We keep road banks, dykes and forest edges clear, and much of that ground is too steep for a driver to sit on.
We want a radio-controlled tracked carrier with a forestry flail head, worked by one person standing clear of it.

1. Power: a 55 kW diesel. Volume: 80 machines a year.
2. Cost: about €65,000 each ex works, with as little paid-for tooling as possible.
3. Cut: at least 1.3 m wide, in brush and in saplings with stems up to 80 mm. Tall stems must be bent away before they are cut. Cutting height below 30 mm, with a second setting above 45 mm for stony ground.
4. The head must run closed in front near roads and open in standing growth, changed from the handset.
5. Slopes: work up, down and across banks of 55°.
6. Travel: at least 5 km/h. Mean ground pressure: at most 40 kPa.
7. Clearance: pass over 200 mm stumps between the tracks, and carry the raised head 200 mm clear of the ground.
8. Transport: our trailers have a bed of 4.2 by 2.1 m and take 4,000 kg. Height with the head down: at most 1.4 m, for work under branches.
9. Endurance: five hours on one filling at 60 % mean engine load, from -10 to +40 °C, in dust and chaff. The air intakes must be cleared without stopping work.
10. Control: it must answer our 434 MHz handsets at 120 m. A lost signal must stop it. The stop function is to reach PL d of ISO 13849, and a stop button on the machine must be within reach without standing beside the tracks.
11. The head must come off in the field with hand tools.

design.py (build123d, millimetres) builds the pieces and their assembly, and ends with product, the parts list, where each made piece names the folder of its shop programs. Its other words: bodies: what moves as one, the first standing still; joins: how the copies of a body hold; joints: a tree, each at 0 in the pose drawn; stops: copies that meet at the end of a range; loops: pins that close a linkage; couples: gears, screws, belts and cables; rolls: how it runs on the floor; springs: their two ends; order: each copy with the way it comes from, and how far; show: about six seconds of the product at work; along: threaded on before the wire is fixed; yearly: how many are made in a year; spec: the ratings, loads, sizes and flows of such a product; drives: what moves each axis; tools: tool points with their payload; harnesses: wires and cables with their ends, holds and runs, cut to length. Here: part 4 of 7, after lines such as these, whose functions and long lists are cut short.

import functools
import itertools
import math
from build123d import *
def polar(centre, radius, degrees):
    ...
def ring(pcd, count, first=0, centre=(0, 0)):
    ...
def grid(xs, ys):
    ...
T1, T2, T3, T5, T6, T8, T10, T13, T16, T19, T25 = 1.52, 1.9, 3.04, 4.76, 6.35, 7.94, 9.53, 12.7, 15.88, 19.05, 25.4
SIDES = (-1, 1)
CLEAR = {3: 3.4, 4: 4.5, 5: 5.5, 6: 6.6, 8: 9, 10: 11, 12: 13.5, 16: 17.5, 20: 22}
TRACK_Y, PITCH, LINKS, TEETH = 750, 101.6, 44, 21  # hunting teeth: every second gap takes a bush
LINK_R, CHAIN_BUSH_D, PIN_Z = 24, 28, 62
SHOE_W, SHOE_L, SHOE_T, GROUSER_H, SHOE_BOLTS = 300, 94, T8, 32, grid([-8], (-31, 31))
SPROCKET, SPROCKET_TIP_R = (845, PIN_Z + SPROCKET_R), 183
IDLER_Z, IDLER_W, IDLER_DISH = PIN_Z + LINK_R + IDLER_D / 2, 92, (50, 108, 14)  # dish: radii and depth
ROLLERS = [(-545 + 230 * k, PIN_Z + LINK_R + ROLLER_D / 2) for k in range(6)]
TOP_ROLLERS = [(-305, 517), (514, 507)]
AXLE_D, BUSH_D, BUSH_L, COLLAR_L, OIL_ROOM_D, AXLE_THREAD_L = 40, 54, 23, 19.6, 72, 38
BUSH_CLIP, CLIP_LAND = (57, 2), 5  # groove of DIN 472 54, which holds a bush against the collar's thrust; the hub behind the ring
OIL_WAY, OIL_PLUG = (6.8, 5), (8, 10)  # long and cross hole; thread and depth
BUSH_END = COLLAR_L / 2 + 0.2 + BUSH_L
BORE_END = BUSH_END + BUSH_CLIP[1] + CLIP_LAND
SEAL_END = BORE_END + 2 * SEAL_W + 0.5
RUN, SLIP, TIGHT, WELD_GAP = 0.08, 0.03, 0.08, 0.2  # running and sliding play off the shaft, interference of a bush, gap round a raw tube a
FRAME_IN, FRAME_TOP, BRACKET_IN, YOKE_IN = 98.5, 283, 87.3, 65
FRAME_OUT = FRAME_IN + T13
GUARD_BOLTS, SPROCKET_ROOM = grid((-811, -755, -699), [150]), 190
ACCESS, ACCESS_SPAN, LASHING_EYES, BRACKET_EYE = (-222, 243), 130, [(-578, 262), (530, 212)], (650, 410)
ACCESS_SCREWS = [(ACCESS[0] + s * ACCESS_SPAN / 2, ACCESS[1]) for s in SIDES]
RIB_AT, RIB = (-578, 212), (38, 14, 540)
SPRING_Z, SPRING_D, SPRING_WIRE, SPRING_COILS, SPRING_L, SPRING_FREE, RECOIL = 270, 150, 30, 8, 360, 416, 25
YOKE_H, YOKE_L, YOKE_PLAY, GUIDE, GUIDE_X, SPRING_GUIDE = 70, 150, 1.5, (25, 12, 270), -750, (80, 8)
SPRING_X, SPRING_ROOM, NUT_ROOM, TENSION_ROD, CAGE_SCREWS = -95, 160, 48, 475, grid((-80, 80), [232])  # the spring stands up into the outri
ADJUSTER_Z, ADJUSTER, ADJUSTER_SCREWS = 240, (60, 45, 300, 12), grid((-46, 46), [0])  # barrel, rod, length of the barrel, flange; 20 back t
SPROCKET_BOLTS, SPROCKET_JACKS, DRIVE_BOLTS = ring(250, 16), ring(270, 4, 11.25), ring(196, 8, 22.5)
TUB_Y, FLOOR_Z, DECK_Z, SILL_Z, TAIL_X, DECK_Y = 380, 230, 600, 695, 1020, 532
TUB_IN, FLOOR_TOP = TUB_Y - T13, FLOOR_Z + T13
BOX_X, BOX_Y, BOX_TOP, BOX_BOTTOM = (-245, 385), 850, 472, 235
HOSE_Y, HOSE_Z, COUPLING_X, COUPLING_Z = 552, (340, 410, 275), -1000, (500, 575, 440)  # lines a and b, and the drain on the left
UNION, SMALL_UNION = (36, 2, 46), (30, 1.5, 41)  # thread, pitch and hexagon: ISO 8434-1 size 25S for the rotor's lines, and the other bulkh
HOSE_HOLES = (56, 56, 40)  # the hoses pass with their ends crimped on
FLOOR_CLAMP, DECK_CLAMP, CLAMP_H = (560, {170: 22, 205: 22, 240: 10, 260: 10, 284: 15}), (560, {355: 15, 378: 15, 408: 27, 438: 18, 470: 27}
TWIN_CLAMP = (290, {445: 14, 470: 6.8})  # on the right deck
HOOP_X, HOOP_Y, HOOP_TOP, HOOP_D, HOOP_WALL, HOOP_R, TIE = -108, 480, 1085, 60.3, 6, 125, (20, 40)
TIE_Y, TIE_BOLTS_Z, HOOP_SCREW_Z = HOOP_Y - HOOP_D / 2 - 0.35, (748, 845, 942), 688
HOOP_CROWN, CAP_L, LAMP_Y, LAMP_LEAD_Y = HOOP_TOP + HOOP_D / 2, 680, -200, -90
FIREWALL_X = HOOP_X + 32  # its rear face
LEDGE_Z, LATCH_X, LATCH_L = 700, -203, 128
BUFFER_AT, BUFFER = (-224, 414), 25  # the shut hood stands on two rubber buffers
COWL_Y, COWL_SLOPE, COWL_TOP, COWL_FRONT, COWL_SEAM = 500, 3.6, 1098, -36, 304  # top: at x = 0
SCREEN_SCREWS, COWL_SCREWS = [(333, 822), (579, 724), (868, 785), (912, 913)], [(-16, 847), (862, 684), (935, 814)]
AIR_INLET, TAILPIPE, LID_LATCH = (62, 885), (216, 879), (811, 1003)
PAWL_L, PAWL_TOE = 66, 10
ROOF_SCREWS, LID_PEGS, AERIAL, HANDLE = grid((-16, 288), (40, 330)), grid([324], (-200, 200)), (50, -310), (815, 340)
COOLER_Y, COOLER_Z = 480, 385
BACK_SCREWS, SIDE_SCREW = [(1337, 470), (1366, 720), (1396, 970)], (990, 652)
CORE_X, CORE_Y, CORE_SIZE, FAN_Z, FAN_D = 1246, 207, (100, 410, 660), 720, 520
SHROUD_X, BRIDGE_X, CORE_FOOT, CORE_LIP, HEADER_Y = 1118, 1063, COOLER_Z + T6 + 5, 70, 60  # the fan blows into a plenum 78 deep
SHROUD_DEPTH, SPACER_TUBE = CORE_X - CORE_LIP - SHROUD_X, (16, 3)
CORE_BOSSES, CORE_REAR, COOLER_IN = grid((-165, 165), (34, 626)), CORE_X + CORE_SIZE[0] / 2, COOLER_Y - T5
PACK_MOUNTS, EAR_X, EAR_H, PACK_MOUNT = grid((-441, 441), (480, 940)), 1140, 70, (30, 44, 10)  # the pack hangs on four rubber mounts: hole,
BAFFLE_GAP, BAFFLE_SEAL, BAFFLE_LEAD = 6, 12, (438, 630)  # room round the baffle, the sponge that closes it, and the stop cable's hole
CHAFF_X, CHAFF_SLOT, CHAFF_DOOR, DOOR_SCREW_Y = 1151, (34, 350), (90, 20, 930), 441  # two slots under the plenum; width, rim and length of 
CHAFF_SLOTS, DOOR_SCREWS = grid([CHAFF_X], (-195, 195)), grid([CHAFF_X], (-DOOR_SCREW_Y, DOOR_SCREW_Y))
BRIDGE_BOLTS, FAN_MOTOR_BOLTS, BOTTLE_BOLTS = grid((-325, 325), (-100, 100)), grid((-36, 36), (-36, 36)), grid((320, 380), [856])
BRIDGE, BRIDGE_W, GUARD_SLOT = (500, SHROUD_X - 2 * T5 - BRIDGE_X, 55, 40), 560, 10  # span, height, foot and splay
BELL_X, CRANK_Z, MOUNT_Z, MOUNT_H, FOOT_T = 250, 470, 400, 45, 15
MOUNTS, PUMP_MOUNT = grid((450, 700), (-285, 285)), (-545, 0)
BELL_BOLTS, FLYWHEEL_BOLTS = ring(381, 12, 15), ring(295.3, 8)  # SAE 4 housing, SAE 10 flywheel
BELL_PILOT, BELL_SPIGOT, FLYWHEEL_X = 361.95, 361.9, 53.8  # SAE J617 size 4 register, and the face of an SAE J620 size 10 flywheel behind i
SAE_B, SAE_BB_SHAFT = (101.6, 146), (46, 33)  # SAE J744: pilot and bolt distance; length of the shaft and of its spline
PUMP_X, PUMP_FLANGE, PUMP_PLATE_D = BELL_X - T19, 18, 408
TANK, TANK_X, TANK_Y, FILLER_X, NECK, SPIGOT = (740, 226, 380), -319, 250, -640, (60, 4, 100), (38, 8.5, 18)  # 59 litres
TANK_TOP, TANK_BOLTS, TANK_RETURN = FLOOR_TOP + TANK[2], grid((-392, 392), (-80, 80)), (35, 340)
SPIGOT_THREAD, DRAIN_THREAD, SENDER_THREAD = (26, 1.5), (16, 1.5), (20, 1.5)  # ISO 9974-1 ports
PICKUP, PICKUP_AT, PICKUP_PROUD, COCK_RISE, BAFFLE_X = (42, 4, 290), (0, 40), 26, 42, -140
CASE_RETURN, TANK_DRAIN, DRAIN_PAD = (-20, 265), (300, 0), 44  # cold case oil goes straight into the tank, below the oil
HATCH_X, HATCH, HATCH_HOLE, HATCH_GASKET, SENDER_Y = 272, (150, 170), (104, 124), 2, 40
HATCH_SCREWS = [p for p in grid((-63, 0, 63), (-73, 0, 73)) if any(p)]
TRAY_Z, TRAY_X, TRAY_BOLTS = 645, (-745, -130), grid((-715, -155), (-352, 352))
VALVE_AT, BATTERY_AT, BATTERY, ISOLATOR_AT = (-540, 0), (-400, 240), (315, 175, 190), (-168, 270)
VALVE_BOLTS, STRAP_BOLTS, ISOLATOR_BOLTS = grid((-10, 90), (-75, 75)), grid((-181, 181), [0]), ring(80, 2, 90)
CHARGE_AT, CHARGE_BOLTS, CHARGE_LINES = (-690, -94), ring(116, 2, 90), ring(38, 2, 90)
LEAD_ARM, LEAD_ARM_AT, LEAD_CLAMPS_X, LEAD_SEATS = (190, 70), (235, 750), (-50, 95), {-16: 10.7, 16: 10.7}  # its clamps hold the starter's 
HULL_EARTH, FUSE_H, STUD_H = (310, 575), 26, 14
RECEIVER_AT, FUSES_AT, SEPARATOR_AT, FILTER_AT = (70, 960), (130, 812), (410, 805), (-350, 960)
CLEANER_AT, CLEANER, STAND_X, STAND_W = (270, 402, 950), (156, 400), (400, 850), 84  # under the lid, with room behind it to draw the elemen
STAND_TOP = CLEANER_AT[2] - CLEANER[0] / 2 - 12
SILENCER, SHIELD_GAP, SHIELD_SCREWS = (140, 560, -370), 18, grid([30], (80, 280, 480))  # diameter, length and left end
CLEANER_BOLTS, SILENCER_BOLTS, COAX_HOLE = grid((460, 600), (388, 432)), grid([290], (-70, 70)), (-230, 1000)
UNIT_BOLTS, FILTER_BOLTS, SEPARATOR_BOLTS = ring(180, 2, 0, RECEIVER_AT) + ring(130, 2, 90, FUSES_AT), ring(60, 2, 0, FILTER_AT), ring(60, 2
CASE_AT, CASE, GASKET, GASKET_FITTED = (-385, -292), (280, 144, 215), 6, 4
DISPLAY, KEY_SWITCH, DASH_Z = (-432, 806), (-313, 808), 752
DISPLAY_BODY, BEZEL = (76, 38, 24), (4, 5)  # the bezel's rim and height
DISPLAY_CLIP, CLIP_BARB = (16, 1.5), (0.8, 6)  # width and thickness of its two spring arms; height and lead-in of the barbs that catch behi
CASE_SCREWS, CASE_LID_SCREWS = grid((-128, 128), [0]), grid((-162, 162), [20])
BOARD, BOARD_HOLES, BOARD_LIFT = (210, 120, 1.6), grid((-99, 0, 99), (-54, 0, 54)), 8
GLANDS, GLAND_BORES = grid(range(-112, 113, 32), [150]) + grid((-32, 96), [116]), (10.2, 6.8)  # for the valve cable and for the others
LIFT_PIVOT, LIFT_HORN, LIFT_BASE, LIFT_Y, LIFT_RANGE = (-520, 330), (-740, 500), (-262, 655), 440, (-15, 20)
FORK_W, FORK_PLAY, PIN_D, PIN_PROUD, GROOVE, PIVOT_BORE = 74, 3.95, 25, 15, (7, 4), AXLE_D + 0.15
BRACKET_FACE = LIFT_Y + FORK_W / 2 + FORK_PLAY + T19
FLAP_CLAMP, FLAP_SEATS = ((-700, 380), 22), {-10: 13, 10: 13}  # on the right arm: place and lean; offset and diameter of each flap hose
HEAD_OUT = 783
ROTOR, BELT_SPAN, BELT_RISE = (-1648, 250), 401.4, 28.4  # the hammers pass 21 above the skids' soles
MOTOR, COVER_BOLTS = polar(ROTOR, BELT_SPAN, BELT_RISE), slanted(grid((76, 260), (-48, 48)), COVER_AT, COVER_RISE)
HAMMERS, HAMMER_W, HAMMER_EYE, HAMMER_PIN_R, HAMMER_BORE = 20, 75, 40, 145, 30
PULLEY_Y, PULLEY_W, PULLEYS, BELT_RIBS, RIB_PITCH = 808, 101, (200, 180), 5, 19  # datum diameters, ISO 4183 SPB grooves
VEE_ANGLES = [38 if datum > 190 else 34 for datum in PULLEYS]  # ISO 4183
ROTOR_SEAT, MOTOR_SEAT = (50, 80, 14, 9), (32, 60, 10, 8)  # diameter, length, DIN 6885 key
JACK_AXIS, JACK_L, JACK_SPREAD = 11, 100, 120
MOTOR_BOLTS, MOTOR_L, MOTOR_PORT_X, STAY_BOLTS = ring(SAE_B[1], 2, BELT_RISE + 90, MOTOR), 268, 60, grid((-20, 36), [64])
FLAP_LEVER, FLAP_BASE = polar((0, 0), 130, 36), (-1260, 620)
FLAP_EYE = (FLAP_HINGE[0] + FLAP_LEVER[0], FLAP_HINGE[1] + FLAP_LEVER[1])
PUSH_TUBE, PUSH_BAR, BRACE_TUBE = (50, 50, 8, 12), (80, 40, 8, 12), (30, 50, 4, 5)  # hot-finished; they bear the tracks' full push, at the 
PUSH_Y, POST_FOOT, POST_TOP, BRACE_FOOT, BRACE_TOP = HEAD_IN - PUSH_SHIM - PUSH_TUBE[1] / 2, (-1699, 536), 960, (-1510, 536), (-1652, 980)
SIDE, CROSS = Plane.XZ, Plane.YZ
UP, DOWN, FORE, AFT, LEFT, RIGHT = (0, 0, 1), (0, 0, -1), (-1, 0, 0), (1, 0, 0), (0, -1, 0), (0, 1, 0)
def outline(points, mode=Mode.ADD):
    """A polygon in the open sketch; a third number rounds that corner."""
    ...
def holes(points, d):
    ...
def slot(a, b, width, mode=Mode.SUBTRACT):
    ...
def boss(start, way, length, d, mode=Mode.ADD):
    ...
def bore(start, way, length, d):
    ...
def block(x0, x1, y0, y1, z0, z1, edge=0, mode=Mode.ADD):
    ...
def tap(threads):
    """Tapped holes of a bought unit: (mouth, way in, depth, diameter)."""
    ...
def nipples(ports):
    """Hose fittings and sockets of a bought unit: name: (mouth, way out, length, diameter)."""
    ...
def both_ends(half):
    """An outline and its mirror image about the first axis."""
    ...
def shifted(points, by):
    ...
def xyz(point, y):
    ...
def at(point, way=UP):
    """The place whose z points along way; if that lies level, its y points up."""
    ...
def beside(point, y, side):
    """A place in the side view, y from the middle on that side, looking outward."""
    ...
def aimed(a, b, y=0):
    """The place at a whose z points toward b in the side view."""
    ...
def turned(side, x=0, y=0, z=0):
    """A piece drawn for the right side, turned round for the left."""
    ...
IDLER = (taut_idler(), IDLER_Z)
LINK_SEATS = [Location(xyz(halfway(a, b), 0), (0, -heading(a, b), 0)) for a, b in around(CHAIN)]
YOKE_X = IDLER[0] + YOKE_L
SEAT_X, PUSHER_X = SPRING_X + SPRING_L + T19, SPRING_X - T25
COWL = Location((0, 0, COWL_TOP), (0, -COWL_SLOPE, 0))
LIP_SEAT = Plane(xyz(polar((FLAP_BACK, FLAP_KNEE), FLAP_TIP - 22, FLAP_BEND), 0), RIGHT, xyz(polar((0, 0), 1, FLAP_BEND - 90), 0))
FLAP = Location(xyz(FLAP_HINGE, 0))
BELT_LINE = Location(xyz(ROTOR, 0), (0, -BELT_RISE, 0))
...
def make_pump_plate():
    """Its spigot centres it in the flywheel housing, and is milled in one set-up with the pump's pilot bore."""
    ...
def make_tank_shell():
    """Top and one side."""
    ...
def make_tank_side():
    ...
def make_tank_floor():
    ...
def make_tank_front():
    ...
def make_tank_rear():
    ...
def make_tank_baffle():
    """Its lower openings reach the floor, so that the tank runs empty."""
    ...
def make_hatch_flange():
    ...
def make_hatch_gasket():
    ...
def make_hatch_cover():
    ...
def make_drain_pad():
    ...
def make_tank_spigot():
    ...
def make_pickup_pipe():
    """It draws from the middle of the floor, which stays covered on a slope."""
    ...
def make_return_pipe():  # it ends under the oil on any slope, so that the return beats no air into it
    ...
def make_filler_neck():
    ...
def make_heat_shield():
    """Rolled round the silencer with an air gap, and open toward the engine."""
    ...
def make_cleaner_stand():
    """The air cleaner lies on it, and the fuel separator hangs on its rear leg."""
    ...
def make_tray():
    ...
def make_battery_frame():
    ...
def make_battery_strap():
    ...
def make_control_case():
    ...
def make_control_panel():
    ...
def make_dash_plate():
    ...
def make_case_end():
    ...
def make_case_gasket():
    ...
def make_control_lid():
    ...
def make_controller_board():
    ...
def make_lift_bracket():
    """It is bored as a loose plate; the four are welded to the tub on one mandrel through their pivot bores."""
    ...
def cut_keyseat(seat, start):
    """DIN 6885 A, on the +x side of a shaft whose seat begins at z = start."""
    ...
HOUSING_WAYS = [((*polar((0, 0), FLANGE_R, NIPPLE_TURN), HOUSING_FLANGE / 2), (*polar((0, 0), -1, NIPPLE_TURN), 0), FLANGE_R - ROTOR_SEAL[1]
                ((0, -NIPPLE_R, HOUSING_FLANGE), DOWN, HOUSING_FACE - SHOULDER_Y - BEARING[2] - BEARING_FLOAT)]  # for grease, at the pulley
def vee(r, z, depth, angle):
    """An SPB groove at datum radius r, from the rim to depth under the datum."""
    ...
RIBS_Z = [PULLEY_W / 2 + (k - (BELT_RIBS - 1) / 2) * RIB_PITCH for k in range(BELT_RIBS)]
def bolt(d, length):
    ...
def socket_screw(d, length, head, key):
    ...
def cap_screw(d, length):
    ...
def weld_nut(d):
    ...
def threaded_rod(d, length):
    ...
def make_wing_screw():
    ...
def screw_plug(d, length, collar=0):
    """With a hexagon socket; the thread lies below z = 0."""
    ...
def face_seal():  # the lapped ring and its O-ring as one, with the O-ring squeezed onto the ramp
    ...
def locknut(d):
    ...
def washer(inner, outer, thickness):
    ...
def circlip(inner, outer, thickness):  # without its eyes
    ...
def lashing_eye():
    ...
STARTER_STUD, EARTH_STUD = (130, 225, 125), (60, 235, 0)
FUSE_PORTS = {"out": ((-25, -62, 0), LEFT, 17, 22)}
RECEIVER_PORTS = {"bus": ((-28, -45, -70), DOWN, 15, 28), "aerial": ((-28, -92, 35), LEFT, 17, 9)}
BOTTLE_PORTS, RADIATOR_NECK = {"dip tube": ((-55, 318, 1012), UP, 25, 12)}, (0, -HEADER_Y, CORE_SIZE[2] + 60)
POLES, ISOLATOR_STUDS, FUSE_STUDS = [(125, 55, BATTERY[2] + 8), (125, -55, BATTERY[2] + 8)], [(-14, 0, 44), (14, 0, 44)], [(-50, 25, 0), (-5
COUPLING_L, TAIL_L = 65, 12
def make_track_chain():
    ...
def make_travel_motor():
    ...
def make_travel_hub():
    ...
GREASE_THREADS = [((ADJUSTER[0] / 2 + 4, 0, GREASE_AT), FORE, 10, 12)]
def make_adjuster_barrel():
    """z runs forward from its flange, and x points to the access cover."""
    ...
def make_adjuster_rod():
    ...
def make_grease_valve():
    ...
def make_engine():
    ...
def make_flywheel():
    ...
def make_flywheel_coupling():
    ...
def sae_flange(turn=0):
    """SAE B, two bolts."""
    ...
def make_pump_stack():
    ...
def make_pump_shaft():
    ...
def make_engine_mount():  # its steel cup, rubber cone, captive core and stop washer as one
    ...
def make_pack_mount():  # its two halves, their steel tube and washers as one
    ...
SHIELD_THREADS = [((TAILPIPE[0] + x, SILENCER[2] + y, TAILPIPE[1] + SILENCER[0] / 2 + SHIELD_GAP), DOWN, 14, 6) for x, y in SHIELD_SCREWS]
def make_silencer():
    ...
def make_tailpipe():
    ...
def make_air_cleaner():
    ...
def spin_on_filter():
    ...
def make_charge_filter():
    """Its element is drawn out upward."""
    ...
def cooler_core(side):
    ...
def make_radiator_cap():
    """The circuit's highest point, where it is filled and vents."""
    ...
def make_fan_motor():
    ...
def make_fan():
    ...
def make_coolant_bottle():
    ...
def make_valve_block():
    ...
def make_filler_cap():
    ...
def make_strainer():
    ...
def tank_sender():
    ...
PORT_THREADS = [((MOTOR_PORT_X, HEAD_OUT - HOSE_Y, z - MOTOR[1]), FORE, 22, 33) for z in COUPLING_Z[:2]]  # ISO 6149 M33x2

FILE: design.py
MOTOR_PORTS = {"drain": ((MOTOR_PORT_X + 20, HEAD_OUT - HOSE_Y, COUPLING_Z[2] - MOTOR[1]), AFT, 25, 18)}
STAY_THREADS = [(xyz(p, MOTOR_L), LEFT, 22, 12) for p in STAY_BOLTS]
PIPE_L = COUPLING_X - T8 / 2 - COUPLING_L - MOTOR[0] - MOTOR_PORT_X


def make_head_motor():
    with BuildPart() as part:
        with BuildSketch(SIDE):
            sae_flange(BELT_RISE + 90)
        extrude(amount=-PUMP_FLANGE)
        boss((0, -9, 0), RIGHT, 80, SAE_B[0] - 0.06)
        boss((0, 68, 0), RIGHT, 130, 126)
        block(-45, MOTOR_PORT_X, 195, MOTOR_L, -45, 166, 6)  # end cover with relief and anti-cavitation valves
        nipples(MOTOR_PORTS)
        bore((0, -9, 0), RIGHT, 160, 40)
        tap(PORT_THREADS + STAY_THREADS)
    return part.part


def make_motor_pipe():
    """ISO 8434-1 size 25S: a stud union at the motor, and a nut with its cutting ring at each end."""
    thread, _, flats = UNION
    with BuildPart() as part:
        boss((0, 0, 0), DOWN, 18, PORT_THREADS[0][-1])
        boss((0, 0, 0), UP, PIPE_L, 25)
        for z, length in ((0, 47), (PIPE_L - 12, 26)):
            with BuildSketch(Plane.XY.offset(z)):
                RegularPolygon(flats / 2, 6, major_radius=False)
            extrude(amount=length)
        bore((0, 0, PIPE_L), UP, 14, thread)
        bore((0, 0, -18), UP, PIPE_L + 18, 17)
    return part.part


def make_motor_shaft():
    start = PULLEY_Y - HEAD_OUT
    with BuildPart() as part:
        boss((0, 0, start), DOWN, start + 150.9, 39.9)
        boss((0, 0, start), UP, MOTOR_SEAT[1] - 1, MOTOR_SEAT[0] - SLIP)
        cut_keyseat(MOTOR_SEAT, start)
        tap(SHAFT_THREADS)
    return part.part


SHAFT_THREADS = [((0, 0, PULLEY_Y - HEAD_OUT + MOTOR_SEAT[1] - 1), DOWN, 28, 12)]

def make_belt():
    """Five ribs under one band; z is the pulleys' axis and x runs from rotor to motor."""
    big, small = PULLEYS[0] / 2, PULLEYS[1] / 2
    lean = math.degrees(math.asin((big - small) / BELT_SPAN))

    def section(r, x, turn):
        ribs = [(a + 0.03, z) for middle in RIBS_Z for a, z in vee(r, middle, 9, VEE_ANGLES[0])]
        return Pos(x, 0, 0) * Rot(0, 0, turn) * Face(Wire.make_polygon([xyz(p, 0) for p in (*ribs, (r + 6.5, ribs[-1][1]), (r + 6.5, ribs[0][1]))]))

    with BuildPart() as part:
        revolve(section(big, 0, 90 - lean), Axis.Z, 180 + 2 * lean)
        for s in SIDES:
            extrude(section(big, 0, s * (90 - lean)), BELT_SPAN * math.cos(math.radians(lean)), (*polar((0, 0), 1, -s * lean), 0))
        revolve(section(small, BELT_SPAN, lean - 90), Axis((BELT_SPAN, 0, 0), UP), 180 - 2 * lean)
    return part.part


def hose_coupling(union):
    thread, _, flats = union
    with BuildPart() as part:
        boss((0, 0, -COUPLING_L), UP, 2 * COUPLING_L, thread)
        boss((0, 0, 14), UP, 34, thread + 14)
        with BuildSketch():
            RegularPolygon(flats / 2, 6, major_radius=False)
        extrude(amount=10)
    return part.part


def hose_tail(d):
    """What is inside it is not drawn."""
    with BuildPart() as part:
        with BuildSketch():
            RegularPolygon(16, 6, major_radius=False)
        extrude(amount=8)
        boss((0, 0, 0), DOWN, 16, SPIGOT_THREAD[0])
        boss((0, 0, 0), UP, TAIL_L, d)
    return part.part


def cock_ports(side, d=0):
    way = (0, *polar((0, 0), 1, 90 + side * (90 - COCK_RISE)))
    return {"out": (Vector(-22, 0, 0) + Vector(way) * 56, way, 56, d)}


def tank_cock(side, d):
    """It screws onto the pickup pipe, whose end is the origin; its outlet leans toward the middle of the tub."""
    with BuildPart() as part:
        boss((20, 0, 0), FORE, 64, 54)
        boss((-22, 0, 0), (0, *polar((0, 0), 1, 90 - side * COCK_RISE)), 44, 14)  # stem
        nipples(cock_ports(side, d))
        bore((0, 0, 0), AFT, 20, PICKUP[0])
    return part.part


def strut_part(d, length, inner=0):
    """Barrel or rod of the gas strut, from its eye along z."""
    with BuildPart() as part:
        boss((0, -5, 0), RIGHT, 10, 16)
        boss((0, 0, 0), UP, 20, 8)
        boss((0, 0, 20), UP, length - 20, d)
        bore((0, -5, 0), RIGHT, 10, 8.1)
        if inner:
            bore((0, 0, 25), UP, length, inner)
    return part.part


CLAMP_THREADS = [((0, 0, 0), UP, 18, 10)]


def hose_clamp(seats, threads=()):
    with BuildPart() as part:
        block(-17, 17, min(seats) - 17, max(seats) + 17, 0, 4)
        block(-15, 15, min(seats) - 17, max(seats) + 17, 3, CLAMP_H + 20, 1)
        for y, d in seats.items():
            bore((-15, y, CLAMP_H), AFT, 30, d)
        if threads:
            tap(threads)
    return part.part


def grommet(hole, inner, wall):
    with BuildPart() as part:
        with BuildSketch(SIDE):
            outline(both_ends([(inner / 2, wall / 2 + 4), (hole / 2 + 3, wall / 2 + 4), (hole / 2 + 3, wall / 2), (hole / 2, wall / 2)]))
        revolve(axis=Axis.Z)
    return part.part


def make_flap_grommet():
    with BuildPart() as part:
        add(grommet(HOSE_HOLES[0] + 0.6, 0, T13))
        for y, d in FLAP_SEATS.items():
            bore((0, y, -T13), UP, 2 * T13, d)
    return part.part


def cap_plug(hole, d, height):
    with BuildPart() as part:
        with BuildSketch(SIDE):
            outline([(0, -7), (hole / 2 - 1, -7), (hole / 2 + 0.1, -5), (hole / 2 + 0.1, 0), (d / 2, 0), (d / 2, height, 0.6 * height), (0, height)])
        revolve(axis=Axis.Z)
    return part.part


def make_battery():
    x, y, z = BATTERY
    with BuildPart() as part:
        block(-x / 2, x / 2, -y / 2, y / 2, 0, z, 6)
        for pole in POLES:
            boss(pole, DOWN, 10, 22)
            boss(pole, UP, STUD_H, 8)
    return part.part


def make_isolator():
    with BuildPart() as part:
        block(-26, 26, -50, 50, 0, 6)
        block(-26, 26, -26, 26, 0, 44, 3)
        boss((0, -26, 22), LEFT, 5, 22)
        for s in SIDES:
            block(s * 25.5, s * 26, -26, 26, 35, 37, mode=Mode.SUBTRACT)  # for the cover's beads
        for stud in ISOLATOR_STUDS:
            boss(stud, UP, STUD_H, 8)
        for point in ISOLATOR_BOLTS:
            bore((*point, 0), UP, 6, CLEAR[6])
    return part.part


def make_main_fuse():
    """It screws onto the plus post, and takes the lead on its own stud."""
    with BuildPart() as part:
        block(-15, 15, -15, 15, 0, FUSE_H, 3)
        boss((0, 0, FUSE_H), UP, STUD_H, 8)
        bore((0, 0, 0), UP, STUD_H + 1, 8)
    return part.part


def make_hull_stud():
    with BuildPart() as part:
        boss((0, 0, 0), UP, 8, 18)
        boss((0, 0, 8), UP, STUD_H, 8)
    return part.part


def terminal_boot(stud, height):
    """It is pushed onto the stud's end, and covers nut and lug; the lead leaves along x."""
    with BuildPart() as part:
        block(-13, 36, -13, 13, 0, 21, 4)
        block(-10, 36, -10, 10, 0, 18, mode=Mode.SUBTRACT)
        boss((0, 0, height - 4), UP, 23 - height, stud + 4)
        bore((0, 0, 0), UP, height, stud - 0.2)
    return part.part


def make_isolator_cover():
    with BuildPart() as part:
        block(-28, 28, -28, 28, 35, 68, 1)
        block(-26, 26, -26, 26, 37, 66, mode=Mode.SUBTRACT)
        block(-25.5, 25.5, -26, 26, 35, 37, mode=Mode.SUBTRACT)
        for (x, _, z), turn in zip((ISOLATOR_STUDS[0], *2 * ISOLATOR_STUDS[1:]), (90, 0, -90)):  # a window for each lead
            with Locations(Location((x, 0, z), (0, 0, turn)) * Pos(20, 0, 6)):
                Box(24, 18, 30, mode=Mode.SUBTRACT)
    return part.part


def wall_box(width, height, ears, ports):
    with BuildPart() as part:
        block(-50, 0, -width / 2, width / 2, -height / 2, height / 2, 5)
        with BuildSketch(CROSS):
            slot(*ears, 24, Mode.ADD)
            holes(ears, CLEAR[6])
        extrude(amount=-6)
        nipples(ports)
    return part.part


def make_receiver():
    return wall_box(150, 110, ring(180, 2), RECEIVER_PORTS)


def make_fuse_box():
    return wall_box(90, 100, ring(130, 2, 90), {**FUSE_PORTS, **{stud: (Vector(stud) + Vector(FORE) * 12, FORE, 12, 6) for stud in FUSE_STUDS}})


def panel_unit(d, front, depth):
    """A round unit that a nut holds in a panel; front is its section above z = 0."""
    with BuildPart() as part:
        with BuildSketch(SIDE):
            outline([(0, -depth), (d / 2, -depth), (d / 2, 0), *front, (0, front[-1][1])])
        revolve(axis=Axis.Z)
    return part.part


def make_stop_button():
    return panel_unit(22, [(15, 0), (15, 14), (20, 16), (20, 26), (12, 31)], 45)


def make_key_switch():
    with BuildPart() as part:
        add(panel_unit(22, [(15, 0), (13, 4), (7, 4), (7, 6)], 34))
        block(-2, 2, -12, 12, 5, 19, 1)  # the key's bow
    return part.part


def make_aerial():
    return panel_unit(16, [(34, 0), (34, 12), (26, 22)], 16)


def gland(cable):
    with BuildPart() as part:
        boss((0, 0, -10), UP, 34, 20)
        with BuildSketch():
            RegularPolygon(12, 6, major_radius=False)
        extrude(amount=18)
        bore((0, 0, -10), UP, 34, cable)
    return part.part


def make_display():
    x, y, depth = DISPLAY_BODY[0] / 2, DISPLAY_BODY[1] / 2, DISPLAY_BODY[2]
    (rim, height), (width, arm), (barb, lead) = BEZEL, DISPLAY_CLIP, CLIP_BARB
    catch = -2 * T2
    with BuildPart() as part:
        block(-x, x, -y, y, -depth, 0)
        for s in SIDES:
            block(s * (x - 2 * arm), s * x, -width / 2 - arm, width / 2 + arm, 2 * arm - depth, 0, mode=Mode.SUBTRACT)
        with BuildSketch(SIDE):
            outline([(x - arm, -depth), (x, -depth), (x, catch - lead), (x + barb, catch), (x, catch), (x, -arm), (x - arm, -arm)])
            mirror(about=Plane.YZ)
        extrude(amount=width / 2, both=True)
        block(-x - rim, x + rim, -y - rim, y + rim, 0, height)
    return part.part


def make_work_lamp():
    with BuildPart() as part:
        block(-42, 38, -50, 50, 16, 84, 14)
        block(-20, 20, -28, 28, 0, 18)
        boss((0, 0, 0), DOWN, 16, 10)
    return part.part


def make_latch_anchor():
    with BuildPart() as part:
        block(-15, 15, -14, 7, -10, 10)
        block(-8.3, 8.3, -10, 7, -10, 10, mode=Mode.SUBTRACT)
        boss((-10, 0, 0), AFT, 20, 5)
    return part.part


def make_latch_strap():
    with BuildPart() as part:
        boss((-8, 0, 0), AFT, 16, 15)
        block(-6, 6, 0, LATCH_L, -4, 4)
        boss((-28, LATCH_L, 0), AFT, 56, 14)
        bore((-8, 0, 0), AFT, 16, 5.2)
    return part.part


def make_latch_keeper():
    """The stretched strap pulls its T-bar into this cup."""
    with BuildPart() as part:
        block(-15, 15, LATCH_L - 26, LATCH_L - 4, -12, 8)
        block(-6.5, 6.5, LATCH_L - 26, LATCH_L - 4, -8, 8, mode=Mode.SUBTRACT)
        bore((-15, LATCH_L + 0.3, 0), AFT, 30, 14)
    return part.part


def make_hood_buffer():
    with BuildPart() as part:
        boss((0, 0, 0), UP, BUFFER, BUFFER)
        boss((0, 0, 0), DOWN, 10, 6)
    return part.part


def make_lid_peg():
    return socket_screw(8, 16, [(4, 0), (6.5, 0), (6.5, 1.5), (3.5, 8)], 4)


def make_lid_latch():
    with BuildPart() as part:
        block(-46, 46, -18, 18, 0, 3)
        block(-42, 42, -15, 15, -12, 0)
        block(-36, 36, -11, 11, -6, 3, mode=Mode.SUBTRACT)
        bore((0, 0, 0), DOWN, 12, 10)
    return part.part


def make_lid_pawl():
    """Shut, it hangs straight down with its toe under the strike, so that a pull on the lid does not turn it."""
    with BuildPart() as part:
        boss((0, 0, -5.9), UP, 8, 20)
        boss((0, 0, 0), DOWN, 30, 9.8)
        boss((0, 0, -12.1), DOWN, 12, 16)
        block(-9, 9, 9, -PAWL_L - 8, -30, -24)
        boss((0, -PAWL_L, -24), UP, 18, PAWL_TOE)
    return part.part


# ---------------------------------------------------------------- where the copies go


def on_tracks(points, offset, faces=SIDES):
    """Places on both tracks, offset from the track's middle and looking away from it; face 1 is the outer one."""
    return [at(xyz(p, s * (TRACK_Y + f * offset)), (0, s * f, 0)) for s in SIDES for p in points for f in faces]


def track_plates(offset, faces=SIDES, point=(0, 0)):
    return [Pos(xyz(point, s * (TRACK_Y + f * offset))) for s in SIDES for f in faces]


def pair(*ys, point=(0, 0)):
    return [Pos(xyz(point, s * y)) for s in SIDES for y in ys]


def flanks(points, y, sides=SIDES):
    return [beside(p, y, s) for s in sides for p in points]


def upright(points, z, way=UP):
    return [at((*p, z), way) for p in points]


def lengthwise(points, x, way=FORE):
    return [at((x, *p), way) for p in points]


def behind(places, grip):
    """Where the nuts of these screws stand."""
    return [place * Pos(0, 0, -grip) * OVER for place in places]


def copies(piece, places):
    return [place * piece for place in places]


WHEELS = [*ROLLERS, *TOP_ROLLERS, IDLER]
ENGINE, PUMPS, FAN_HUB = Pos(BELL_X, 0, CRANK_Z), Pos(PUMP_X, 0, CRANK_Z), Pos(BRIDGE_X, 0, FAN_Z)
TANKS = [Pos(TANK_X, s * TANK_Y, FLOOR_TOP) for s in SIDES]  # oil on the left, fuel on the right
CORES = [Pos(CORE_X, s * CORE_Y, CORE_FOOT) for s in SIDES]
VALVES, CONTROL, CELLS, ISOLATOR = (Pos(*p, TRAY_Z) for p in (VALVE_AT, CASE_AT, BATTERY_AT, ISOLATOR_AT))
RECEIVER, FUSES = (Pos(FIREWALL_X - T5, *p) for p in (RECEIVER_AT, FUSES_AT))
FILTER, SEPARATOR = Location((SHROUD_X - T5, *FILTER_AT), (0, 0, 180)), Location((STAND_X[1] - T6, *SEPARATOR_AT), (0, 0, 180))
SHOES = [track * seat for track in pair(TRACK_Y) for seat in LINK_SEATS]
AXLE_ENDS = sorted(on_tracks(ROLLERS, FRAME_OUT + T8) + on_tracks(TOP_ROLLERS, BRACKET_IN + T13), key=lambda place: place.position.Y > 0)
TRAVEL = on_tracks([SPROCKET], 0, [1])
OIL_PLUGS = [beside(p, TRACK_Y + end - AXLE_THREAD_L, s) for s in SIDES for p, end in zip(WHEELS, [FRAME_IN] * len(ROLLERS) + [BRACKET_IN] * len(TOP_ROLLERS) + [YOKE_IN])]
ADJUSTERS = [Plane((PUSHER_X, s * TRACK_Y, ADJUSTER_Z), (0, s, 0), FORE).location for s in SIDES]
LIFT_BARRELS, FLAP_BARREL = [aimed(LIFT_BASE, LIFT_HORN, s * LIFT_Y) for s in SIDES], aimed(FLAP_BASE, FLAP_EYE)
COUPLINGS = [at((COUPLING_X - T8 / 2, s * HOSE_Y, z), FORE) for s in SIDES for z in COUPLING_Z][:-1]
GLAND_SEATS = [CONTROL * at(xyz(p, CASE[1] / 2), RIGHT) for p in GLANDS]
KEY_SEAT, AERIAL_SEAT = at(xyz(KEY_SWITCH, CASE_AT[1] - CASE[1] / 2 - T2), LEFT), COWL * Pos(*AERIAL)
LAMP_SEAT, LAMP_LEAD, COAX_LEAD = Pos(HOOP_X, LAMP_Y, HOOP_CROWN + T5), Pos(HOOP_X, LAMP_LEAD_Y, HOOP_CROWN + T5 / 2), at((FIREWALL_X - T5 / 2, *COAX_HOLE), AFT)
HOSE_LEADS, HEAD_MOTOR, DISPLAY_SEAT = [at((BOX_X[0] + T13 / 2, s * HOSE_Y, z), FORE) for s in SIDES for z in HOSE_Z][:4], Pos(xyz(MOTOR, -HEAD_OUT)), at(xyz(DISPLAY, CASE_AT[1] - CASE[1] / 2 - T2), LEFT)
LID_LATCHES = flanks([LID_LATCH], COWL_Y)
EARS, MOUNT_HALF = [turned(math.copysign(1, y), EAR_X, 0, z) for y, z in PACK_MOUNTS], T10 / 2 + PACK_MOUNT[2]
STOP_LEAD, DOOR_SEATS, CHARGE_FILTER = at((CORE_REAR + T2 / 2, *BAFFLE_LEAD), AFT), upright(DOOR_SCREWS, COOLER_Z - T2, DOWN), Pos(*CHARGE_AT, TRAY_Z)
LEAD_CLAMPS, HULL_STUD, MAIN_FUSE = upright(grid(LEAD_CLAMPS_X, LEAD_ARM_AT[:1]), LEAD_ARM_AT[1], DOWN), at(xyz(HULL_EARTH, TUB_IN), LEFT), CELLS * Pos(POLES[0])
BEARING_NIPPLES = [place * at(mouth, -Vector(way)) for place, (mouth, way, _) in zip(flanks([ROTOR], HEAD_OUT), HOUSING_WAYS)]
ARM_CLAMP = beside(FLAP_CLAMP[0], LIFT_Y + FORK_W / 2, 1) * Rot(0, 0, FLAP_CLAMP[1])
HAMMER_PINS = [seat * at((0, 0, 0), LEFT if k < HAMMERS / 2 else RIGHT) for k, seat in enumerate(HAMMER_SEATS)]  # heads toward the rotor's ends
OVER, LUG_FACE, FORK_Y, TANK_END = Rot(180, 0, 0), HAMMER_EYE / 2 + 0.5 + T16, (FORK_W - T13) / 2, TANK[0] / 2 - 6
BOX_MIDDLE, PUSH_IN = sum(BOX_X) / 2, PUSH_Y - PUSH_TUBE[1] / 2
SPIGOT_MOUTHS = [tank * at((TANK_END + T3 / 2 + SPIGOT[2], *p), AFT) for tank in TANKS for p in (TANK_RETURN, CASE_RETURN)]
PICKUP_ENDS = [tank * Pos(-TANK_END - PICKUP_PROUD, *PICKUP_AT) for tank in TANKS]
HATCHES = [turned(s, TANK_X + HATCH_X, TANK_Y, TANK_TOP + 2 * T10 + HATCH_GASKET) for s in SIDES]
SENDERS, SHIELD = [hatch * Pos(0, SENDER_Y) for hatch in HATCHES], Pos(xyz(TAILPIPE, SILENCER[2]))
FUEL_CLAMP, SIDE_CLAMPS = at((-440, TANK_Y - TANK[1] / 2, 380), LEFT), [place * OVER for place in flanks([SIDE_SCREW], COOLER_IN)]
SPRING_AXES, LIP_FACE, JACKS = grid((-TRACK_Y, TRACK_Y), [SPRING_Z]), FLAP * LIP_SEAT.location, [BELT_LINE * Pos(BELT_SPAN, -HEAD_OUT, s * JACK_SPREAD) for s in SIDES]
COWL_SEATS, ROOF_SEATS, PEG_SEATS = flanks(COWL_SCREWS, COWL_Y), [COWL * Pos(x, s * y) for s in SIDES for x, y in ROOF_SCREWS], [COWL * Pos(*p, -T2) for p in LID_PEGS]
TIE_SEATS, BACK_SEATS, MOUNT_SEATS = flanks(grid([HOOP_X], TIE_BOLTS_Z), TIE_Y + TIE[1]), flanks(BACK_SCREWS, COOLER_Y), upright([*MOUNTS, PUMP_MOUNT], MOUNT_Z)
BRIDGE_FEET, ISOLATOR_FEET = shifted(BRIDGE_BOLTS, (0, FAN_Z)), shifted(ISOLATOR_BOLTS, ISOLATOR_AT)
TRAY_NUTS = shifted(VALVE_BOLTS, VALVE_AT) + shifted(STRAP_BOLTS, BATTERY_AT) + shifted(CHARGE_BOLTS, CHARGE_AT)
WELD_NUTS = {  # behind sheet that is too thin to tap: thread, the copy that carries them, their places
    6: {"Cooler back-1": behind(BACK_SEATS, T5 + T3), "Firewall-1": lengthwise(UNIT_BOLTS, FIREWALL_X, AFT),
        "Tray-1": upright(shifted(CASE_SCREWS + CASE_LID_SCREWS, CASE_AT) + ISOLATOR_FEET, TRAY_Z - T5, DOWN)},
    8: {"Skirt-1": behind(COWL_SEATS[:1], T2 + T5), "Skirt-2": behind(COWL_SEATS[3:4], T2 + T5), "Rear arch-1": behind(COWL_SEATS[1:3] + COWL_SEATS[4:], T2 + T5),
        "Front arch-1": behind(ROOF_SEATS[::2], T2 + T5), "Middle arch-1": behind(ROOF_SEATS[1::2], T2 + T5) + behind(PEG_SEATS, T5), "Firewall-1": behind(TIE_SEATS, TIE[1] + T5),
        "Fan shroud-1": lengthwise(BRIDGE_FEET + BOTTLE_BOLTS, SHROUD_X, AFT), "Fan bridge-1": lengthwise(shifted(FAN_MOTOR_BOLTS, (0, FAN_Z)), BRIDGE_X + T5, AFT),
        "Tray-1": upright(TRAY_NUTS, TRAY_Z - T5, DOWN), "Cooler floor-1": behind(DOOR_SEATS, T2 + T6)},
    10: {"Hoop cap-1": behind([LAMP_SEAT], T5)},
    12: {host: behind([seat], T8) for host, seat in zip([*[f"Engine bracket-{k + 1}" for k in range(len(MOUNTS))], "Pump stool-1"], MOUNT_SEATS)},
}


def weld_nuts(d):
    return copies(weld_nut(d), itertools.chain(*WELD_NUTS[d].values()))


if __name__ == "__main__":
    assembly = Compound(children=[
        make_tub_floor(),  # Tub floor-1
        *copies(make_tub_wall(), pair(TUB_Y - T13 / 2)),  # Tub wall
        Pos(BOX_X[1], 0, 0) * make_bulkhead(),  # Bulkhead-1
        *copies(make_nose_cheek(), pair(TUB_Y + T5 / 2)),  # Nose cheek
        *copies(make_outrigger_web(), [turned(s, x) for s in SIDES for x in (BOX_X[0] + T13 / 2, BOX_X[1] - T13 / 2)]),  # Outrigger web
        *copies(make_outrigger_cover(), [turned(s, BOX_MIDDLE) for s in SIDES]),  # Outrigger cover
        *copies(make_outrigger_floor(), pair((TUB_Y + TRACK_Y - FRAME_OUT) / 2, point=(BOX_MIDDLE, BOX_BOTTOM))),  # Outrigger floor
        *copies(make_deck(), [turned(s, (BOX_X[0] + TAIL_X) / 2) for s in SIDES]),  # Deck
        *copies(make_hose_guard(), pair((TUB_Y + TRACK_Y - FRAME_IN) / 2, point=(SPROCKET[0], 0))),  # Hose guard
        *copies(hose_clamp(FLOOR_CLAMP[1]), [turned(s, FLOOR_CLAMP[0], 0, FLOOR_TOP) for s in SIDES]),  # Floor clamp
        turned(-1, DECK_CLAMP[0], 0, DECK_Z) * hose_clamp(DECK_CLAMP[1]),  # Deck clamp-1
        Pos(TWIN_CLAMP[0], 0, DECK_Z) * hose_clamp(TWIN_CLAMP[1]),  # Twin clamp-1
        FUEL_CLAMP * hose_clamp({0: 14}),  # Fuel clamp-1
        SIDE_CLAMPS[0] * hose_clamp({0: 18}, CLAMP_THREADS),  # Return clamp-1
        SIDE_CLAMPS[1] * hose_clamp({0: GLAND_BORES[1]}, CLAMP_THREADS),  # Cable clamp-1
        *copies(bolt(10, 20), flanks([SIDE_SCREW], COOLER_Y)),  # Side screw
        *copies(make_engine_bracket(), [turned(math.copysign(1, y), x, TUB_IN - 65, MOUNT_Z) for x, y in MOUNTS]),  # Engine bracket
        Pos(*PUMP_MOUNT, FLOOR_TOP) * make_pump_stool(),  # Pump stool-1
        *copies(make_tray_lug(), upright(TRAY_BOLTS, TRAY_Z - T5)),  # Tray lug
        *copies(make_tray_post(), pair(TUB_Y - T13 / 2, point=(TRAY_BOLTS[1][0], DECK_Z))),  # Tray post
        *copies(make_lift_bracket(), pair(TUB_Y + T19 / 2, BRACKET_FACE - T19 / 2)),  # Lift bracket
        *copies(make_latch_ledge(), [Location((0, 0, LEDGE_Z + T6 / 2), (90 - 90 * s, 0, 0)) for s in SIDES]),  # Latch ledge
        Pos(HOOP_X - (HOOP_D + TIE[0]) / 2, 0, 0) * make_hoop(),  # Hoop-1
        Pos(HOOP_X + (HOOP_D + TIE[0]) / 2, 0, 0) * make_rear_hoop(),  # Rear hoop-1
        *copies(bolt(10, 12), flanks([(HOOP_X + (HOOP_D + TIE[0]) / 2, HOOP_SCREW_Z)], HOOP_Y + HOOP_D / 2)),  # Hoop screw
        *copies(make_hoop_tie(), pair(TIE_Y + TIE[1] / 2, point=(HOOP_X, DECK_Z))),  # Hoop tie
        Pos(HOOP_X, 0, HOOP_CROWN) * make_hoop_cap(),  # Hoop cap-1
        *copies(make_skirt(), pair(COWL_Y - T2 - T5 / 2)),  # Skirt
        make_front_arch(),  # Front arch-1
        make_middle_arch(),  # Middle arch-1
        make_rear_arch(),  # Rear arch-1
        *copies(make_cooler_side(), pair(COOLER_Y - T5 / 2)),  # Cooler side
        make_cooler_floor(),  # Cooler floor-1
        *copies(make_pack_lug(), [Pos(-MOUNT_HALF - T13 / 2, 0, 0) * ear for ear in EARS]),  # Pack lug
        Pos(0, 0, COOLER_Z + T6) * make_floor_seal(),  # Floor seal-1
        Pos(CHAFF_X, 0, COOLER_Z) * make_chaff_door(),  # Chaff door-1
        *copies(make_wing_screw(), DOOR_SEATS),  # Wing screw
        *copies(make_frame_side(), track_plates(FRAME_IN + T13 / 2)),  # Frame side
        *copies(make_frame_top(), pair(TRACK_Y, point=(0, FRAME_TOP))),  # Frame top
        *copies(make_front_bracket(), track_plates(BRACKET_IN + T13 / 2)),  # Front bracket
        *copies(make_rear_bracket(), track_plates(BRACKET_IN + T13 / 2)),  # Rear bracket
        *copies(make_drive_plate(), track_plates(FRAME_IN - T19 / 2, [-1])),  # Drive plate
        *copies(make_spring_seat(), pair(TRACK_Y, point=(SEAT_X, 0))),  # Spring seat
        *copies(make_yoke_guide(), [place * at((0, 0, v * (YOKE_H + GUIDE[1] + YOKE_PLAY) / 2), AFT) for place in track_plates(FRAME_IN - GUIDE[0] / 2, point=(GUIDE_X, IDLER_Z)) for v in SIDES]),  # Yoke guide
        *copies(make_frame_rib(), [Plane(xyz(RIB_AT, s * (TRACK_Y + FRAME_OUT + RIB[1] / 2)), UP, (-s, 0, 0)).location for s in SIDES]),  # Frame rib
        *copies(lashing_eye(), [place for s in SIDES for place in (*flanks(LASHING_EYES, TRACK_Y + FRAME_OUT, [s]), beside(BRACKET_EYE, TRACK_Y + BRACKET_IN + T13, s))]),  # Lashing eye
        *copies(make_rock_guard(), track_plates(FRAME_OUT + T8 / 2)),  # Rock guard
        *copies(make_idler_guard(), track_plates(FRAME_OUT + T8 / 2)),  # Idler guard
        *copies(bolt(12, 20), on_tracks(GUARD_BOLTS, FRAME_OUT + T8)),  # Guard bolt
        *copies(make_access_cover(), on_tracks([ACCESS], FRAME_OUT, [1])),  # Access cover
        *copies(bolt(8, 16), on_tracks(ACCESS_SCREWS, FRAME_OUT + T3, [1])),  # Access screw
        beside((-430, 334), TRACK_Y + BRACKET_IN + T13, -1) * make_rating_plate(),  # Rating plate-1
        *copies(make_roller(), on_tracks(WHEELS[:-1], 0, [1])),  # Roller
        *copies(make_idler(), on_tracks([IDLER], 0, [1])),  # Idler
        *copies(make_roller_axle(), on_tracks(ROLLERS, 0, [1])),  # Roller axle
        *copies(make_top_axle(), on_tracks(TOP_ROLLERS, 0, [1])),  # Top axle
        *copies(make_idler_axle(), on_tracks([IDLER], 0, [1])),  # Idler axle
        *copies(make_bush(), on_tracks(WHEELS, BUSH_END - BUSH_L)),  # Bush
        *copies(circlip(47, *BUSH_CLIP), on_tracks(WHEELS, BUSH_END)),  # Bush circlip
        *copies(face_seal(), on_tracks(WHEELS, BORE_END)),  # Wheel seal
        *copies(face_seal(), [place * OVER for place in on_tracks(WHEELS, SEAL_END)]),  # Collar seal
        *copies(make_seal_collar(), on_tracks(WHEELS, 0)),  # Seal collar
        *copies(screw_plug(OIL_PLUG[0], 8), OIL_PLUGS),  # Oil plug
        *copies(washer(17, 40, 3), AXLE_ENDS),  # Axle washer
        *copies(bolt(16, 45), [end * Pos(0, 0, 3) for end in AXLE_ENDS]),  # Axle bolt
        *copies(bolt(16, 45), on_tracks([IDLER], YOKE_IN + T19)),  # Idler bolt
        *copies(make_yoke_arm(), track_plates(YOKE_IN + T19 / 2, point=IDLER)),  # Yoke arm
        *copies(make_yoke_pad(), track_plates(YOKE_IN + T19 + T13 / 2, point=IDLER)),  # Yoke pad
        *copies(make_yoke_back(), pair(TRACK_Y, point=(YOKE_X, IDLER_Z))),  # Yoke back
        *copies(make_adjuster_barrel(), ADJUSTERS),  # Adjuster barrel
        *copies(make_adjuster_rod(), ADJUSTERS),  # Adjuster rod
        *copies(make_grease_valve(), [place * at(GREASE_THREADS[0][0], AFT) for place in ADJUSTERS]),  # Grease valve
        *copies(cap_screw(10, 30), [place * Pos(*p, ADJUSTER[3]) for place in ADJUSTERS for p in ADJUSTER_SCREWS]),  # Adjuster screw
        *copies(make_spring_pusher(), pair(TRACK_Y, point=(SPRING_X, 0))),  # Spring pusher
        *copies(make_spring_guide(), lengthwise(SPRING_AXES, SPRING_X + (SPRING_L - RECOIL) / 2)),  # Spring guide

        *copies(make_recoil_spring(), lengthwise(SPRING_AXES, SPRING_X + SPRING_L)),  # Recoil spring
        *copies(make_cage_plate(), pair(TRACK_Y, point=(SEAT_X, 0))),  # Cage plate
        *copies(cap_screw(12, 45), [track * place for track in pair(TRACK_Y) for place in lengthwise(CAGE_SCREWS, SEAT_X + T25, AFT)]),  # Cage screw
        *copies(threaded_rod(20, TENSION_ROD), lengthwise(SPRING_AXES, PUSHER_X + 0.5)),  # Tension rod
        *copies(locknut(20), lengthwise(SPRING_AXES, SEAT_X, AFT)),  # Tension nut
        *copies(make_travel_motor(), TRAVEL),  # Travel motor
        *copies(make_travel_hub(), TRAVEL),  # Travel hub
        *copies(make_sprocket(), TRAVEL),  # Sprocket
        *copies(cap_screw(12, 40), [place * Pos(*p, T25 / 2) for place in TRAVEL for p in SPROCKET_BOLTS]),  # Sprocket screw
        *copies(cap_screw(12, 40), [place * Pos(*p, -FRAME_IN) * OVER for place in TRAVEL for p in DRIVE_BOLTS]),  # Drive screw
        *copies(make_track_chain(), pair(TRACK_Y)),  # Track chain
        *copies(make_shoe(), SHOES),  # Shoe
        *copies(bolt(12, 25), [shoe * Pos(*p, LINK_R + SHOE_T) for shoe in SHOES for p in SHOE_BOLTS]),  # Shoe bolt
        *copies(make_tank_floor(), TANKS),  # Tank floor
        *copies(make_tank_shell(), TANKS),  # Tank shell
        *copies(make_tank_side(), [tank * Pos(0, TANK[1] / 2, TANK[2] / 2) for tank in TANKS]),  # Tank side
        *copies(make_tank_front(), [tank * Pos(-TANK_END, 0, 0) for tank in TANKS]),  # Tank front
        *copies(make_tank_rear(), [tank * Pos(TANK_END, 0, 0) for tank in TANKS]),  # Tank rear
        *copies(make_tank_baffle(), [tank * Pos(BAFFLE_X, 0, 0) for tank in TANKS]),  # Tank baffle
        *copies(make_drain_pad(), [tank * Pos(*TANK_DRAIN) for tank in TANKS]),  # Drain pad
        *copies(screw_plug(DRAIN_THREAD[0], 9, 22), [tank * at((*TANK_DRAIN, -T10), DOWN) for tank in TANKS]),  # Drain plug
        *copies(make_hatch_flange(), [hatch * Pos(0, 0, -2 * T10 - HATCH_GASKET) for hatch in HATCHES]),  # Hatch flange
        *copies(make_hatch_gasket(), [hatch * Pos(0, 0, -T10 - HATCH_GASKET) for hatch in HATCHES]),  # Hatch gasket
        *copies(make_hatch_cover(), [hatch * Pos(0, 0, -T10) for hatch in HATCHES]),  # Hatch cover
        *copies(bolt(6, 20), [hatch * Pos(*p) for hatch in HATCHES for p in HATCH_SCREWS]),  # Hatch screw
        SENDERS[0] * tank_sender(),  # Oil sender-1
        SENDERS[1] * tank_sender(),  # Fuel sender-1
        *copies(make_tank_spigot(), [mouth * Pos(0, 0, -SPIGOT[2] / 2) for mouth in SPIGOT_MOUTHS]),  # Tank spigot
        SPIGOT_MOUTHS[0] * hose_tail(26),  # Hose tail-1
        SPIGOT_MOUTHS[1] * hose_tail(26),  # Case tail-1
        SPIGOT_MOUTHS[2] * hose_tail(14),  # Spill tail-1
        SPIGOT_MOUTHS[3] * screw_plug(SPIGOT_THREAD[0], 16, 32),  # Spigot plug-1
        *copies(make_pickup_pipe(), [end * at((PICKUP[2] / 2, 0, 0), FORE) for end in PICKUP_ENDS]),  # Pickup pipe
        TANKS[0] * Pos(TANK_END - T3 / 2, *TANK_RETURN) * make_return_pipe(),  # Return pipe-1
        PICKUP_ENDS[0] * at((PICKUP[2], 0, 0), AFT) * make_strainer(),  # Strainer-1
        PICKUP_ENDS[0] * tank_cock(-1, 42),  # Oil cock-1
        PICKUP_ENDS[1] * tank_cock(1, 16),  # Fuel cock-1
        *copies(make_filler_neck(), pair(TANK_Y, point=(FILLER_X, TANK_TOP + NECK[2] / 2))),  # Filler neck
        *copies(make_filler_cap(), pair(TANK_Y, point=(FILLER_X, TANK_TOP + NECK[2]))),  # Filler cap
        *copies(bolt(10, 16), [tank * place for tank in TANKS for place in upright(TANK_BOLTS, T3)]),  # Tank bolt
        *copies(make_engine_mount(), MOUNT_SEATS),  # Engine mount
        *copies(bolt(12, 30), upright([*MOUNTS, PUMP_MOUNT], MOUNT_Z + MOUNT_H + FOOT_T)),  # Mount bolt
        ENGINE * make_engine(),  # Engine-1
        ENGINE * make_flywheel(),  # Flywheel-1
        ENGINE * make_flywheel_coupling(),  # Flywheel coupling-1
        *copies(cap_screw(10, 25), [ENGINE * place for place in lengthwise(FLYWHEEL_BOLTS, FLYWHEEL_X - 8)]),  # Flywheel screw
        ENGINE * at((0, 0, 0), FORE) * make_pump_plate(),  # Pump plate-1
        *copies(bolt(10, 35), [PUMPS * place for place in lengthwise(BELL_BOLTS, 0)]),  # Bell bolt
        PUMPS * make_pump_stack(),  # Pump stack-1
        PUMPS * make_pump_shaft(),  # Pump shaft-1
        *copies(bolt(12, 35), [PUMPS * place for place in lengthwise(ring(SAE_B[1], 2), -PUMP_FLANGE)]),  # Pump bolt
        make_silencer(),  # Silencer-1
        make_tailpipe(),  # Tailpipe-1
        SHIELD * make_heat_shield(),  # Heat shield-1
        *copies(bolt(6, 12), [Pos(mouth) * Pos(0, 0, T1) for mouth, *_ in SHIELD_THREADS]),  # Shield screw
        *copies(bolt(10, 25), upright(SILENCER_BOLTS, CRANK_Z + 223)),  # Silencer bolt
        CORES[0] * cooler_core(-1),  # Oil cooler-1
        CORES[1] * cooler_core(1),  # Radiator-1
        Pos(SHROUD_X, 0, 0) * make_fan_shroud(),  # Fan shroud-1
        *copies(make_shroud_spacer(), [core * place for core in CORES for place in lengthwise(CORE_BOSSES, -CORE_LIP - SHROUD_DEPTH / 2)]),  # Shroud spacer
        *copies(bolt(8, 80), [core * place for core in CORES for place in lengthwise(CORE_BOSSES, SHROUD_X - T5 - CORE_X)]),  # Shroud screw
        *copies(make_shroud_ear(), EARS),  # Shroud ear
        *copies(make_pack_mount(), lengthwise(PACK_MOUNTS, EAR_X)),  # Pack mount
        *copies(bolt(12, 45), lengthwise(PACK_MOUNTS, EAR_X + MOUNT_HALF, AFT)),  # Pack bolt
        Pos(CORE_REAR, 0, 0) * make_cooler_baffle(),  # Cooler baffle-1
        Pos(CORE_REAR, 0, 0) * make_baffle_seal(),  # Baffle seal-1
        STOP_LEAD * grommet(18, GLAND_BORES[1], T2),  # Baffle grommet-1
        *copies(bolt(8, 16), [core * place for core in CORES for place in lengthwise(CORE_BOSSES, CORE_SIZE[0] / 2 + T2, AFT)]),  # Baffle screw
        CORES[1] * Pos(RADIATOR_NECK) * make_radiator_cap(),  # Radiator cap-1
        at((SHROUD_X - T5, 0, FAN_Z), FORE) * make_fan_bridge(),  # Fan bridge-1
        *copies(make_guard_end(), [at((SHROUD_X - T5, 0, FAN_Z + s * (BRIDGE_W - T3) / 2), FORE) for s in SIDES]),  # Guard end
        *copies(bolt(8, 20), lengthwise(BRIDGE_FEET, SHROUD_X - 2 * T5) + lengthwise(BOTTLE_BOLTS, SHROUD_X - T5 - 5)),  # Bridge screw
        FAN_HUB * make_fan_motor(),  # Fan motor-1
        FAN_HUB * make_fan(),  # Fan-1
        *copies(cap_screw(8, 25), [FAN_HUB * place for place in lengthwise(FAN_MOTOR_BOLTS, -10)]),  # Fan screw
        Pos(SHROUD_X - T5, 0, 0) * make_coolant_bottle(),  # Coolant bottle-1
        Pos(FIREWALL_X, 0, 0) * make_firewall(),  # Firewall-1
        Pos(FIREWALL_X, *LEAD_ARM_AT) * make_lead_arm(),  # Lead arm-1
        *copies(hose_clamp(LEAD_SEATS), LEAD_CLAMPS),  # Lead clamp
        *copies(cap_screw(8, 55), TIE_SEATS),  # Tie screw
        make_cleaner_stand(),  # Cleaner stand-1
        make_air_cleaner(),  # Air cleaner-1
        FILTER * spin_on_filter(),  # Oil filter-1
        SEPARATOR * spin_on_filter(),  # Fuel separator-1
        *copies(bolt(8, 16), lengthwise(FILTER_BOLTS, SHROUD_X, AFT)),  # Filter screw
        *copies(bolt(8, 20), upright(CLEANER_BOLTS, STAND_TOP - T6, DOWN) + lengthwise(SEPARATOR_BOLTS, STAND_X[1], AFT)),  # Stand screw
        RECEIVER * make_receiver(),  # Receiver-1
        FUSES * make_fuse_box(),  # Fuse box-1
        *copies(cap_screw(6, 20), lengthwise(UNIT_BOLTS, FIREWALL_X - T5 - 6) + upright(ISOLATOR_FEET, TRAY_Z + 6)),  # Unit screw
        Pos(0, 0, TRAY_Z) * make_tray(),  # Tray-1
        *copies(bolt(8, 16), upright(TRAY_BOLTS, TRAY_Z)),  # Tray screw
        VALVES * make_valve_block(),  # Valve block-1
        CHARGE_FILTER * make_charge_filter(),  # Charge filter-1
        *copies(cap_screw(8, 25), upright(shifted(VALVE_BOLTS, VALVE_AT) + shifted(CHARGE_BOLTS, CHARGE_AT), TRAY_Z + 10)),  # Valve screw
        *copies(make_battery_frame(), [CELLS * turned(s) for s in SIDES]),  # Battery frame
        CELLS * make_battery(),  # Battery-1
        CELLS * make_battery_strap(),  # Battery strap-1
        *copies(bolt(8, 16), [CELLS * place for place in upright(STRAP_BOLTS, T3)]),  # Strap screw
        ISOLATOR * make_isolator(),  # Isolator-1
        ISOLATOR * make_isolator_cover(),  # Isolator cover-1
        MAIN_FUSE * make_main_fuse(),  # Main fuse-1
        *copies(terminal_boot(8, STUD_H), [MAIN_FUSE * Pos(0, 0, FUSE_H), ENGINE * Location(STARTER_STUD, (0, 0, 180))]),  # Terminal boot
        FUSES * Plane(FUSE_STUDS[0], DOWN, FORE).location * terminal_boot(6, 12),  # Small boot-1
        HULL_STUD * make_hull_stud(),  # Hull stud-1
        CONTROL * make_control_case(),  # Control case-1
        CONTROL * Pos(0, -CASE[1] / 2, 0) * make_control_panel(),  # Control panel-1
        CONTROL * Pos(0, -CASE[1] / 2, 0) * make_dash_plate(),  # Dash plate-1
        *copies(make_case_end(), [CONTROL * Pos(s * (CASE[0] - T2) / 2, 0, 0) for s in SIDES]),  # Case end
        CONTROL * make_control_lid(),  # Control lid-1
        CONTROL * Pos(0, 0, CASE[2] + GASKET_FITTED) * make_case_gasket(),  # Case gasket-1
        *copies(cap_screw(6, 16), [CONTROL * place for place in upright(CASE_SCREWS + CASE_LID_SCREWS, T2)]),  # Case screw
        *copies(washer(3, 4.2, BOARD_LIFT), [CONTROL * place for place in upright(BOARD_HOLES, 0)]),  # Standoff
        CONTROL * Pos(0, 0, BOARD_LIFT) * make_controller_board(),  # Controller board-1
